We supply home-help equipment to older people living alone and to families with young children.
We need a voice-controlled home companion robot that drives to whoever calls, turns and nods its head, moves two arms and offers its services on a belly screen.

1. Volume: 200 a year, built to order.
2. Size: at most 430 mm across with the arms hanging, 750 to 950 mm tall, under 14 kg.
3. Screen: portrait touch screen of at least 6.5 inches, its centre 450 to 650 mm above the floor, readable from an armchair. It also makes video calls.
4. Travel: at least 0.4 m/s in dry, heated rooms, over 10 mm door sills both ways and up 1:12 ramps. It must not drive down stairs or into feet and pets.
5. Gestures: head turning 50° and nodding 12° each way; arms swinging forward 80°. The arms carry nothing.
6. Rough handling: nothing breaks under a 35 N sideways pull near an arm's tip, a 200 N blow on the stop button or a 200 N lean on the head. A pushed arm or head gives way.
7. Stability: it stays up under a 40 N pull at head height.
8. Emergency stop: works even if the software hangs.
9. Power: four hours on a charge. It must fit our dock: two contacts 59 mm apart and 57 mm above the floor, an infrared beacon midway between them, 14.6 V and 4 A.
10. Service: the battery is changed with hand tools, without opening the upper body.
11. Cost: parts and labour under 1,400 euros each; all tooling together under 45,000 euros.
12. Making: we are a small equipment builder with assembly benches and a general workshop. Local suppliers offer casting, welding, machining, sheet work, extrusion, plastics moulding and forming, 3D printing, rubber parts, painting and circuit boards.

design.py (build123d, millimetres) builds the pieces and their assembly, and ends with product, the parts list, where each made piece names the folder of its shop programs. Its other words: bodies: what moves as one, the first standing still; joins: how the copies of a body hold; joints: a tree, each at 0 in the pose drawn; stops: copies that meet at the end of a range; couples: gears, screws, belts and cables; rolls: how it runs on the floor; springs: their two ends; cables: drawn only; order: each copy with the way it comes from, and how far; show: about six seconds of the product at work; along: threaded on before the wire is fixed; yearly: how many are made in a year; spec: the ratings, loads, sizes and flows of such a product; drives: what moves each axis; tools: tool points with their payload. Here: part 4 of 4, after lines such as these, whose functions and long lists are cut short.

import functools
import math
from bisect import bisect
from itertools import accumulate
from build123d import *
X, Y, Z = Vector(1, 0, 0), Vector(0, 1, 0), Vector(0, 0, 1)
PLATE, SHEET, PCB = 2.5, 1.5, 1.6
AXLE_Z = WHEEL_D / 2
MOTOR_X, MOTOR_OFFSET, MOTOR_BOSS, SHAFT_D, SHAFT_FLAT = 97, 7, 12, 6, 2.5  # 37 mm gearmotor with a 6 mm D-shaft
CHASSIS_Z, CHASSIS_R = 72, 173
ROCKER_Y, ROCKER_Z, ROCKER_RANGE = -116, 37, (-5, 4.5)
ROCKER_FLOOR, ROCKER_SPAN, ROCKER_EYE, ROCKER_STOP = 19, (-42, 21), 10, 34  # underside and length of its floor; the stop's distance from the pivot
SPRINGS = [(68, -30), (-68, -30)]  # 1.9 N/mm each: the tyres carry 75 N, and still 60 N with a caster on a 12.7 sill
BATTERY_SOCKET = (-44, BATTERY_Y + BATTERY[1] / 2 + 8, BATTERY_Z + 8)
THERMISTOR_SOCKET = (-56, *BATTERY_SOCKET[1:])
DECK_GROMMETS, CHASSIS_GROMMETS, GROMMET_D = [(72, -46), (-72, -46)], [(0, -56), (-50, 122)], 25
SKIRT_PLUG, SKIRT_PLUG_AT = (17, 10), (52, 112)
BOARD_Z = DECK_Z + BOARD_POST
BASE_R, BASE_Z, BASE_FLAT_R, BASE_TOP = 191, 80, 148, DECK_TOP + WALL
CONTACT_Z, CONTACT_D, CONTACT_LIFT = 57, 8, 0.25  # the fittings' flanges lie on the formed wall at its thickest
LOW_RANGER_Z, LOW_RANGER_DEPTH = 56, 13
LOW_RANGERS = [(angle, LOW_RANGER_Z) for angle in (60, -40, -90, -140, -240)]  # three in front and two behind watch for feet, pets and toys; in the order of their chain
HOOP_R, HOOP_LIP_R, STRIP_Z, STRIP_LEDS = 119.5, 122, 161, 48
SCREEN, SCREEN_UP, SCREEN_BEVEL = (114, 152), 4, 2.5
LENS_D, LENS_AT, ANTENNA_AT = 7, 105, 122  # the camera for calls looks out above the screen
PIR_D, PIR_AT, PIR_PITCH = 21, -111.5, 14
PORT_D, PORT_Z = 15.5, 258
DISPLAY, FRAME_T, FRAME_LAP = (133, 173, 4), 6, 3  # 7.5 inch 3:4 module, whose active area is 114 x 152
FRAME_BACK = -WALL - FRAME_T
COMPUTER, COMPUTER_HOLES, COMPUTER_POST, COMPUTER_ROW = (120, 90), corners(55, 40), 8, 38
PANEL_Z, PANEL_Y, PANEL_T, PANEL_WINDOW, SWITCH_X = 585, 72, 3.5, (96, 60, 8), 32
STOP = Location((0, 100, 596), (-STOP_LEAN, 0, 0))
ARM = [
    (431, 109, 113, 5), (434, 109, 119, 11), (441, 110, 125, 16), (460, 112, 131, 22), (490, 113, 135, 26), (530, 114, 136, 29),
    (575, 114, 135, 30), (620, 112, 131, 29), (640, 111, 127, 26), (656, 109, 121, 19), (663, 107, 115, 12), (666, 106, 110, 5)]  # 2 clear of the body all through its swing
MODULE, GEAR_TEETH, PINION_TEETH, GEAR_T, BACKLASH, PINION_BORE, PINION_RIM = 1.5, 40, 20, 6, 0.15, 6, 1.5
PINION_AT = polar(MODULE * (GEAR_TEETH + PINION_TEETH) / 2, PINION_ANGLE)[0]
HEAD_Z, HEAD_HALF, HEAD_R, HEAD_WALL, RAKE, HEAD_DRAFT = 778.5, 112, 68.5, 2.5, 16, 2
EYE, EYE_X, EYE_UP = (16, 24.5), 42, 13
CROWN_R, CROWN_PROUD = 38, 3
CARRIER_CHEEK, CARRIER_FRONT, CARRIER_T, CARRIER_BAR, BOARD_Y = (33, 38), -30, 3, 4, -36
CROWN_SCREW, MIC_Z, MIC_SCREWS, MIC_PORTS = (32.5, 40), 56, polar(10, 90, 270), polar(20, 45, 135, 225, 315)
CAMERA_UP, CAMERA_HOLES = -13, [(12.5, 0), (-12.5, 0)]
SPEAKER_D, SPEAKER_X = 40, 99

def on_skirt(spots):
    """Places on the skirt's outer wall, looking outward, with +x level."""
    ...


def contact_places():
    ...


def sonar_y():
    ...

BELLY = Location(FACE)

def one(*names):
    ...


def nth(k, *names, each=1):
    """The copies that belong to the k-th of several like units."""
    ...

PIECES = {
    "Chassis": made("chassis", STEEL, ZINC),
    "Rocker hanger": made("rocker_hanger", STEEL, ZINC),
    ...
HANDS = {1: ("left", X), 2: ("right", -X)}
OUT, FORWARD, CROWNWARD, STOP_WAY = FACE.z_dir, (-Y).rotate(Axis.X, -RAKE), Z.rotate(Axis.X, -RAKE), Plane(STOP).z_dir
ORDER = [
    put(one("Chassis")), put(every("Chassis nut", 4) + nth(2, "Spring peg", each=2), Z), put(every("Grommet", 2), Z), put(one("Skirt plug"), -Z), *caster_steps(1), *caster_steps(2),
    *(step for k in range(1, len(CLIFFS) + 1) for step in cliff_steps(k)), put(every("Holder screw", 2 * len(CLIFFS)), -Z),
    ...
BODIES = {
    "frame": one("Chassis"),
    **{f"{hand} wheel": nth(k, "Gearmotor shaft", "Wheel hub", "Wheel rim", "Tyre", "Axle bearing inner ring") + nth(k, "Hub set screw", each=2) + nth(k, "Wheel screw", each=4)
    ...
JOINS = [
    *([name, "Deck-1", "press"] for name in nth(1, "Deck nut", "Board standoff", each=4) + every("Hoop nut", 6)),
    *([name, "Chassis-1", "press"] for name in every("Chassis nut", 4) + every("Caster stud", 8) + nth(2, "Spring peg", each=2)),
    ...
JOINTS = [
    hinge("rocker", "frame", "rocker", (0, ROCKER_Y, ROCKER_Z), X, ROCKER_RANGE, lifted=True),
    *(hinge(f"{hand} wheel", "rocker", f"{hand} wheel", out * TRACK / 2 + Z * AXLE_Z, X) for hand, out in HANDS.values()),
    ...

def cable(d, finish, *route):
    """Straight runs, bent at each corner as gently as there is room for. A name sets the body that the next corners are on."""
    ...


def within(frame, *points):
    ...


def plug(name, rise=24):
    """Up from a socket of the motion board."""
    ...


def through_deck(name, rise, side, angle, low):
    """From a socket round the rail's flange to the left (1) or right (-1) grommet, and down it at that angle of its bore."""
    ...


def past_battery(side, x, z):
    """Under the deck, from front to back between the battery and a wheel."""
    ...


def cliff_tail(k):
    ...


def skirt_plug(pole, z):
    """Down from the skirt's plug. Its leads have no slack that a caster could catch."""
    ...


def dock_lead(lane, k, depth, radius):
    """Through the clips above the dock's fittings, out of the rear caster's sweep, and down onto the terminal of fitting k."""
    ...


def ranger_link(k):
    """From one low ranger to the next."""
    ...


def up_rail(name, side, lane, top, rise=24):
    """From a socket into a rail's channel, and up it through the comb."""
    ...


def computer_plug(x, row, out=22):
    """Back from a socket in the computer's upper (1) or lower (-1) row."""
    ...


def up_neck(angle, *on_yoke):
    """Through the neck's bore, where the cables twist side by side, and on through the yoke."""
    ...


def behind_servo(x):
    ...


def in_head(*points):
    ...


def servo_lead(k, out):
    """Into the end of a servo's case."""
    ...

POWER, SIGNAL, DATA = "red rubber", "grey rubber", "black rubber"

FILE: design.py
# Rails, all from the 12.8 V 10 Ah pack through the 15 A fuse and the current shunt of the motion board:
#   12 V for the computer, 1.2 A, behind the main switch and a 3 A fuse: one step-down converter of 5 V, 3 A (2.5 A with the display, cameras, microphones and speakers that it feeds),
#     which the controller switches off on a low pack
#   12 V logic, 0.5 A, from the main switch or from the charger, each through a diode, and a 1.5 A fuse: one step-down converter of 5 V, which cuts itself off near 11 V. It feeds
#     the LED ring (0.6 A, by a MOSFET, behind a 1.1 A resettable fuse); five cliff sensors, ranger and motion sensor (one input each), the five low rangers (one serial port)
#     and face board (two outputs; 0.4 A in all, behind a 0.5 A resettable fuse); and the 3.3 V of controller, encoders and beacon receiver
#   12 V drive, 11 A peak, behind the main switch and a 16 A relay, which closes once 100 ohms have charged the rail:
#     wheel motors, limited to 2.9 A (2 N m): one DRV8871 bridge and one brake relay each, in six-core cables with their encoders (to timer inputs)
#     the servos of shoulders, pan and tilt (2.4 A at stall): one 6 V, 3 A step-down converter, one enable output and one timer output each
#   stop loop, 0.1 A: one contact of the stop button feeds the coils of drive relay and brake relays, the other the 100 ohms. The controller reads loop and rail, and so finds a welded contact
#   charging, 14.6 V 4 A from the dock's contacts or the jack, each through a diode, then a relay and a 6.3 A fuse. The controller closes the relay only on 14 to 15 V and a pack
#     between 0 and 45 C (its thermistor), opens it when the shunt shows the pack full, and won't drive while the jack is live. With the robot awake the pack fills in about 4 h
# Stopped or switched off, each brake relay takes its motor off the bridge and shorts it: the wheels stop within 60 from full speed. A hand turns any servo back.
# The tilt servo's lead is threaded down the neck first; the head's other five come up it with their 1.25 mm plugs, 8 x 4.2 at most.
# The frame is tied to ground by the plated holes of the motion board. Each cable is drawn as one sheath round its cores
CABLES = [
    cable(5, POWER, *through_deck("battery", 44, -1, 110, 113), *past_battery(-1, 97, 113), (-60, 100, 108), *[(BATTERY_SOCKET[0], CHASSIS_GROMMETS[1][1], z) for z in (95, BATTERY_SOCKET[2])], BATTERY_SOCKET),
    cable(2, SIGNAL, *through_deck("thermistor", 26, -1, 55, 105), *past_battery(-1, 100, 105), *[(THERMISTOR_SOCKET[0], CHASSIS_GROMMETS[1][1], z) for z in (95, THERMISTOR_SOCKET[2])], THERMISTOR_SOCKET),
    *(cable(4, POWER, *plug(f"{hand} wheel", 32), *[(out.X * 68, -51, z) for z in (BOARD_Z + PCB + 32, 105)], *[(out.X * 6, CHASSIS_GROMMETS[0][1], z) for z in (105, 62)],
            "rocker", *[(out.X * x, y, z) for x, y, z in ((10, -66, 36), (MOTOR_X - 84, -38, AXLE_Z - MOTOR_OFFSET), (MOTOR_X - 84, -19, AXLE_Z - MOTOR_OFFSET))]) for hand, out in HANDS.values()),
    cable(3, SIGNAL, *through_deck("cliff 1", 26, -1, 0, 121), (-10, -100, 121), *cliff_tail(1)),
    cable(3, SIGNAL, *through_deck("cliff 2", 40, -1, 235, 121), *cliff_tail(2)),
    cable(3, SIGNAL, *through_deck("cliff 3", 40, 1, 305, 121), *cliff_tail(3)),
    cable(3, SIGNAL, *through_deck("cliff 4", 56, 1, 10, 124), *past_battery(1, 100, 124), *cliff_tail(4)),
    cable(3, SIGNAL, *through_deck("cliff 5", 52, -1, 170, 124), *past_battery(-1, 100, 124), *cliff_tail(5)),
    cable(5, POWER, *through_deck("charge", 40, 1, 120, 113), *past_battery(1, 97, 113), *[(SKIRT_PLUG_AT[0] - 4, SKIRT_PLUG_AT[1], z) for z in (113, CHASSIS_Z + 13)]),
    cable(4, SIGNAL, *through_deck("skirt", 48, 1, 65, 105), *past_battery(1, 102, 105), *[(SKIRT_PLUG_AT[0] + 4, SKIRT_PLUG_AT[1], z) for z in (105, CHASSIS_Z + 13)]),
    cable(2, POWER, *skirt_plug(0, 44), (46, 135, 44), *within(contact_places()[0], (-18, 0, -14.5), (-1.5, 0, -14.5))),
    cable(2, SIGNAL, *dock_lead(1, 2, 7.2, CONTACT_D / 2)),
    cable(2, DATA, *dock_lead(2, 1, 14.5, 1.5)),
    cable(3, SIGNAL, *skirt_plug(3, 44), *within(on_skirt(LOW_RANGERS)[0], (0, 0, -LOW_RANGER_DEPTH - 12), (0, 0, -LOW_RANGER_DEPTH))),
    *(cable(3, SIGNAL, *ranger_link(k)) for k in range(len(LOW_RANGERS) - 1)),
    cable(3, POWER, *skirt_plug(4.2, 42), *within(contact_places()[3], (0, 0, -28), (0, 0, -13))),
    cable(2.5, SIGNAL, *plug("ring", 30), (5, 84, 186), (5, 103, STRIP_Z), (5, HOOP_R, STRIP_Z)),
    cable(3, SIGNAL, *plug("ranger", PORT_Z - BOARD_Z - PCB), (0, sonar_y() + 20, PORT_Z)),
    cable(4, SIGNAL, *up_rail("motion", 1, 0, 395, 50), (30, -23, 420), *within(BELLY, (0, PIR_AT, FRAME_BACK - 32), (0, PIR_AT, FRAME_BACK - 7))),
    cable(4.5, POWER, *up_rail("main switch", -1, 3, 510, 52), (-SWITCH_X, 34, 550), (-SWITCH_X, 34, PANEL_Z), (-SWITCH_X, PANEL_Y - 17, PANEL_Z)),
    cable(4.5, SIGNAL, *up_rail("stop", -1, 4, 490, 60), (0, 22, 545), (0, 22, PANEL_Z + 5), *within(STOP, (0, -30, -25), (0, -7.5, -25))),
    cable(4, SIGNAL, *up_rail("left servo", 1, 2, 530), *servo_lead(1, 22)),
    cable(4, SIGNAL, *up_rail("right servo", -1, 1, 530), *servo_lead(2, 22)),
    cable(4, SIGNAL, *up_rail("pan servo", 1, 4, 550), (PINION_AT[0], 34, 600), *servo_lead(3, 15)),
    cable(4, POWER, *up_rail("computer", -1, 2, 420), (-40, 0, 455), *computer_plug(-40, -1)[::-1]),
    cable(0.5, "#c08020 plastic", *computer_plug(0, -1, 10), *within(BELLY, *[(0, SCREEN_UP + 8 - DISPLAY[1] / 2, FRAME_BACK - z) for z in (26, 0.5)])),
    cable(2, DATA, *computer_plug(40, 1, 10), *within(BELLY, (0, LENS_AT, FRAME_BACK - 16), (0, LENS_AT, FRAME_BACK - 5))),
    cable(1.2, DATA, *within(BELLY, *[(53, 28, FRAME_BACK - COMPUTER_POST - z) for z in (PCB, 12)], (48, 60, FRAME_BACK - 16), (22, ANTENNA_AT, FRAME_BACK - 6), (22, ANTENNA_AT, FRAME_BACK - 0.6))),
    cable(3, POWER, *up_rail("tilt servo", 1, 3, 500), (8, 8, 560), *up_neck(90, (-14.5, 48, HEAD_Z - 22)), *servo_lead(4, 16)),
    cable(3, SIGNAL, *up_rail("face", -1, 0, 500), (-40, -20, 535), (-6, -3, 570), *up_neck(30, *behind_servo(3)), *in_head((0, 0, 24), (0, -14, EYE_UP), (0, BOARD_Y, EYE_UP))),
    cable(3, DATA, *computer_plug(0, 1), *up_neck(270), *in_head((0, -14, CAMERA_UP), (0, BOARD_Y + 4, CAMERA_UP))),
    cable(3, DATA, *computer_plug(-20, 1), (-16, 2, 585), *up_neck(150, *behind_servo(-6)), *in_head((-17, 0, 28), (-17, 0, MIC_Z - 4))),
    cable(2, DATA, *computer_plug(20, 1), *up_neck(330, (14, 24, HEAD_Z - 34)), *in_head((54, 20, -33), (70, 0, -8), (SPEAKER_X - 12, 0, -8))),
    cable(2, DATA, *computer_plug(-40, 1), (-22, -8, 580), *up_neck(210, (-18, 24, HEAD_Z - 34)), *in_head((-54, 20, -33), (-70, 0, -8), (12 - SPEAKER_X, 0, -8)))]

product = {
    "name": "Home companion robot with belly screen",
    "yearly": 200,
    "pieces": PIECES,
    "bodies": BODIES,
    "joins": JOINS,
    "joints": JOINTS,
    "stops": [{"joint": "rocker", "at": end, "between": ["Rocker-1", "Rocker screw-2"]} for end in ROCKER_RANGE],
    "couples": [{"follows": "pan pinion", "drive": "pan", "ratio": -GEAR_TEETH / PINION_TEETH, "between": one("Pan pinion", "Pan gear")}],
    "springs": [{"copy": f"Rocker spring-{k}", "from": ["rocker", [*at, ROCKER_FLOOR + PLATE]], "to": ["frame", [*at, CHASSIS_Z]]} for k, at in enumerate(SPRINGS, 1)],
    "rolls": {"along": list(-Y), "wheels": [["left wheel", "Tyre-1"], ["right wheel", "Tyre-2"], ["front roller", "Caster wheel-1"], ["rear roller", "Caster wheel-2"]]},
    "drives": [
        *({"joint": f"{hand} wheel", "by": nth(k, "Gearmotor", "Gearmotor shaft"), "rated": 0.9, "peak": 2, "speed": 570} for k, (hand, _) in HANDS.items()),
        *({"joint": f"{hand} shoulder", "by": nth(k, "Servo", "Servo horn"), "rated": 0.5, "peak": 1.5, "speed": 60} for k, (hand, _) in HANDS.items()),
        {"joint": "pan", "by": nth(3, "Servo", "Servo horn"), "rated": 0.5, "peak": 2, "speed": 60},
        {"joint": "tilt", "by": nth(4, "Servo", "Servo horn"), "rated": 0.5, "peak": 1.5, "speed": 30}],
    "tools": [{"on": f"Arm shell-{k}", "at": list(out * ARM[0][2] + Z * ARM[0][0]), "payload_kg": 0} for k, (_, out) in HANDS.items()],
    "cables": CABLES,
    "order": ORDER,
    "show": [
        {"move": {"pan": 45, "tilt": -10}, "seconds": 1},
        {"light": True, "seconds": 0.5},
        {"move": {"roll": 400, "pan": 0, "tilt": 0}, "seconds": 1.5},
        {"move": {"left shoulder": 85, "right shoulder": 85, "tilt": -15}, "seconds": 1.5},
        {"move": {"right shoulder": -15, "pan": -45, "tilt": 12}, "seconds": 1.5},
        {"move": {"left shoulder": 0, "right shoulder": 0, "pan": 0, "tilt": 0}, "seconds": 1.5}],
    "spec": {"size": [2 * BASE_R, 2 * BASE_R, 850], "grams": 12000, "volts": 12.8, "watts": 25, "run_hours": 4,
             "loads": [{"on": "Arm shell-1", "newtons": 35, "way": list(X), "at": [ARM[2][2], 0, ARM[2][0]]},  # a pull that tips the robot
                       {"on": "Stop button-1", "newtons": 200, "way": list(-STOP_WAY), "at": list(STOP.position + STOP_WAY * 20)},  # the blow of a palm
                       {"on": "Crown cap-1", "newtons": 200, "way": list(-Z), "at": list(Z * HEAD_Z + CROWNWARD * (HEAD_R + CROWN_PROUD))}]},  # someone leans on the head
}
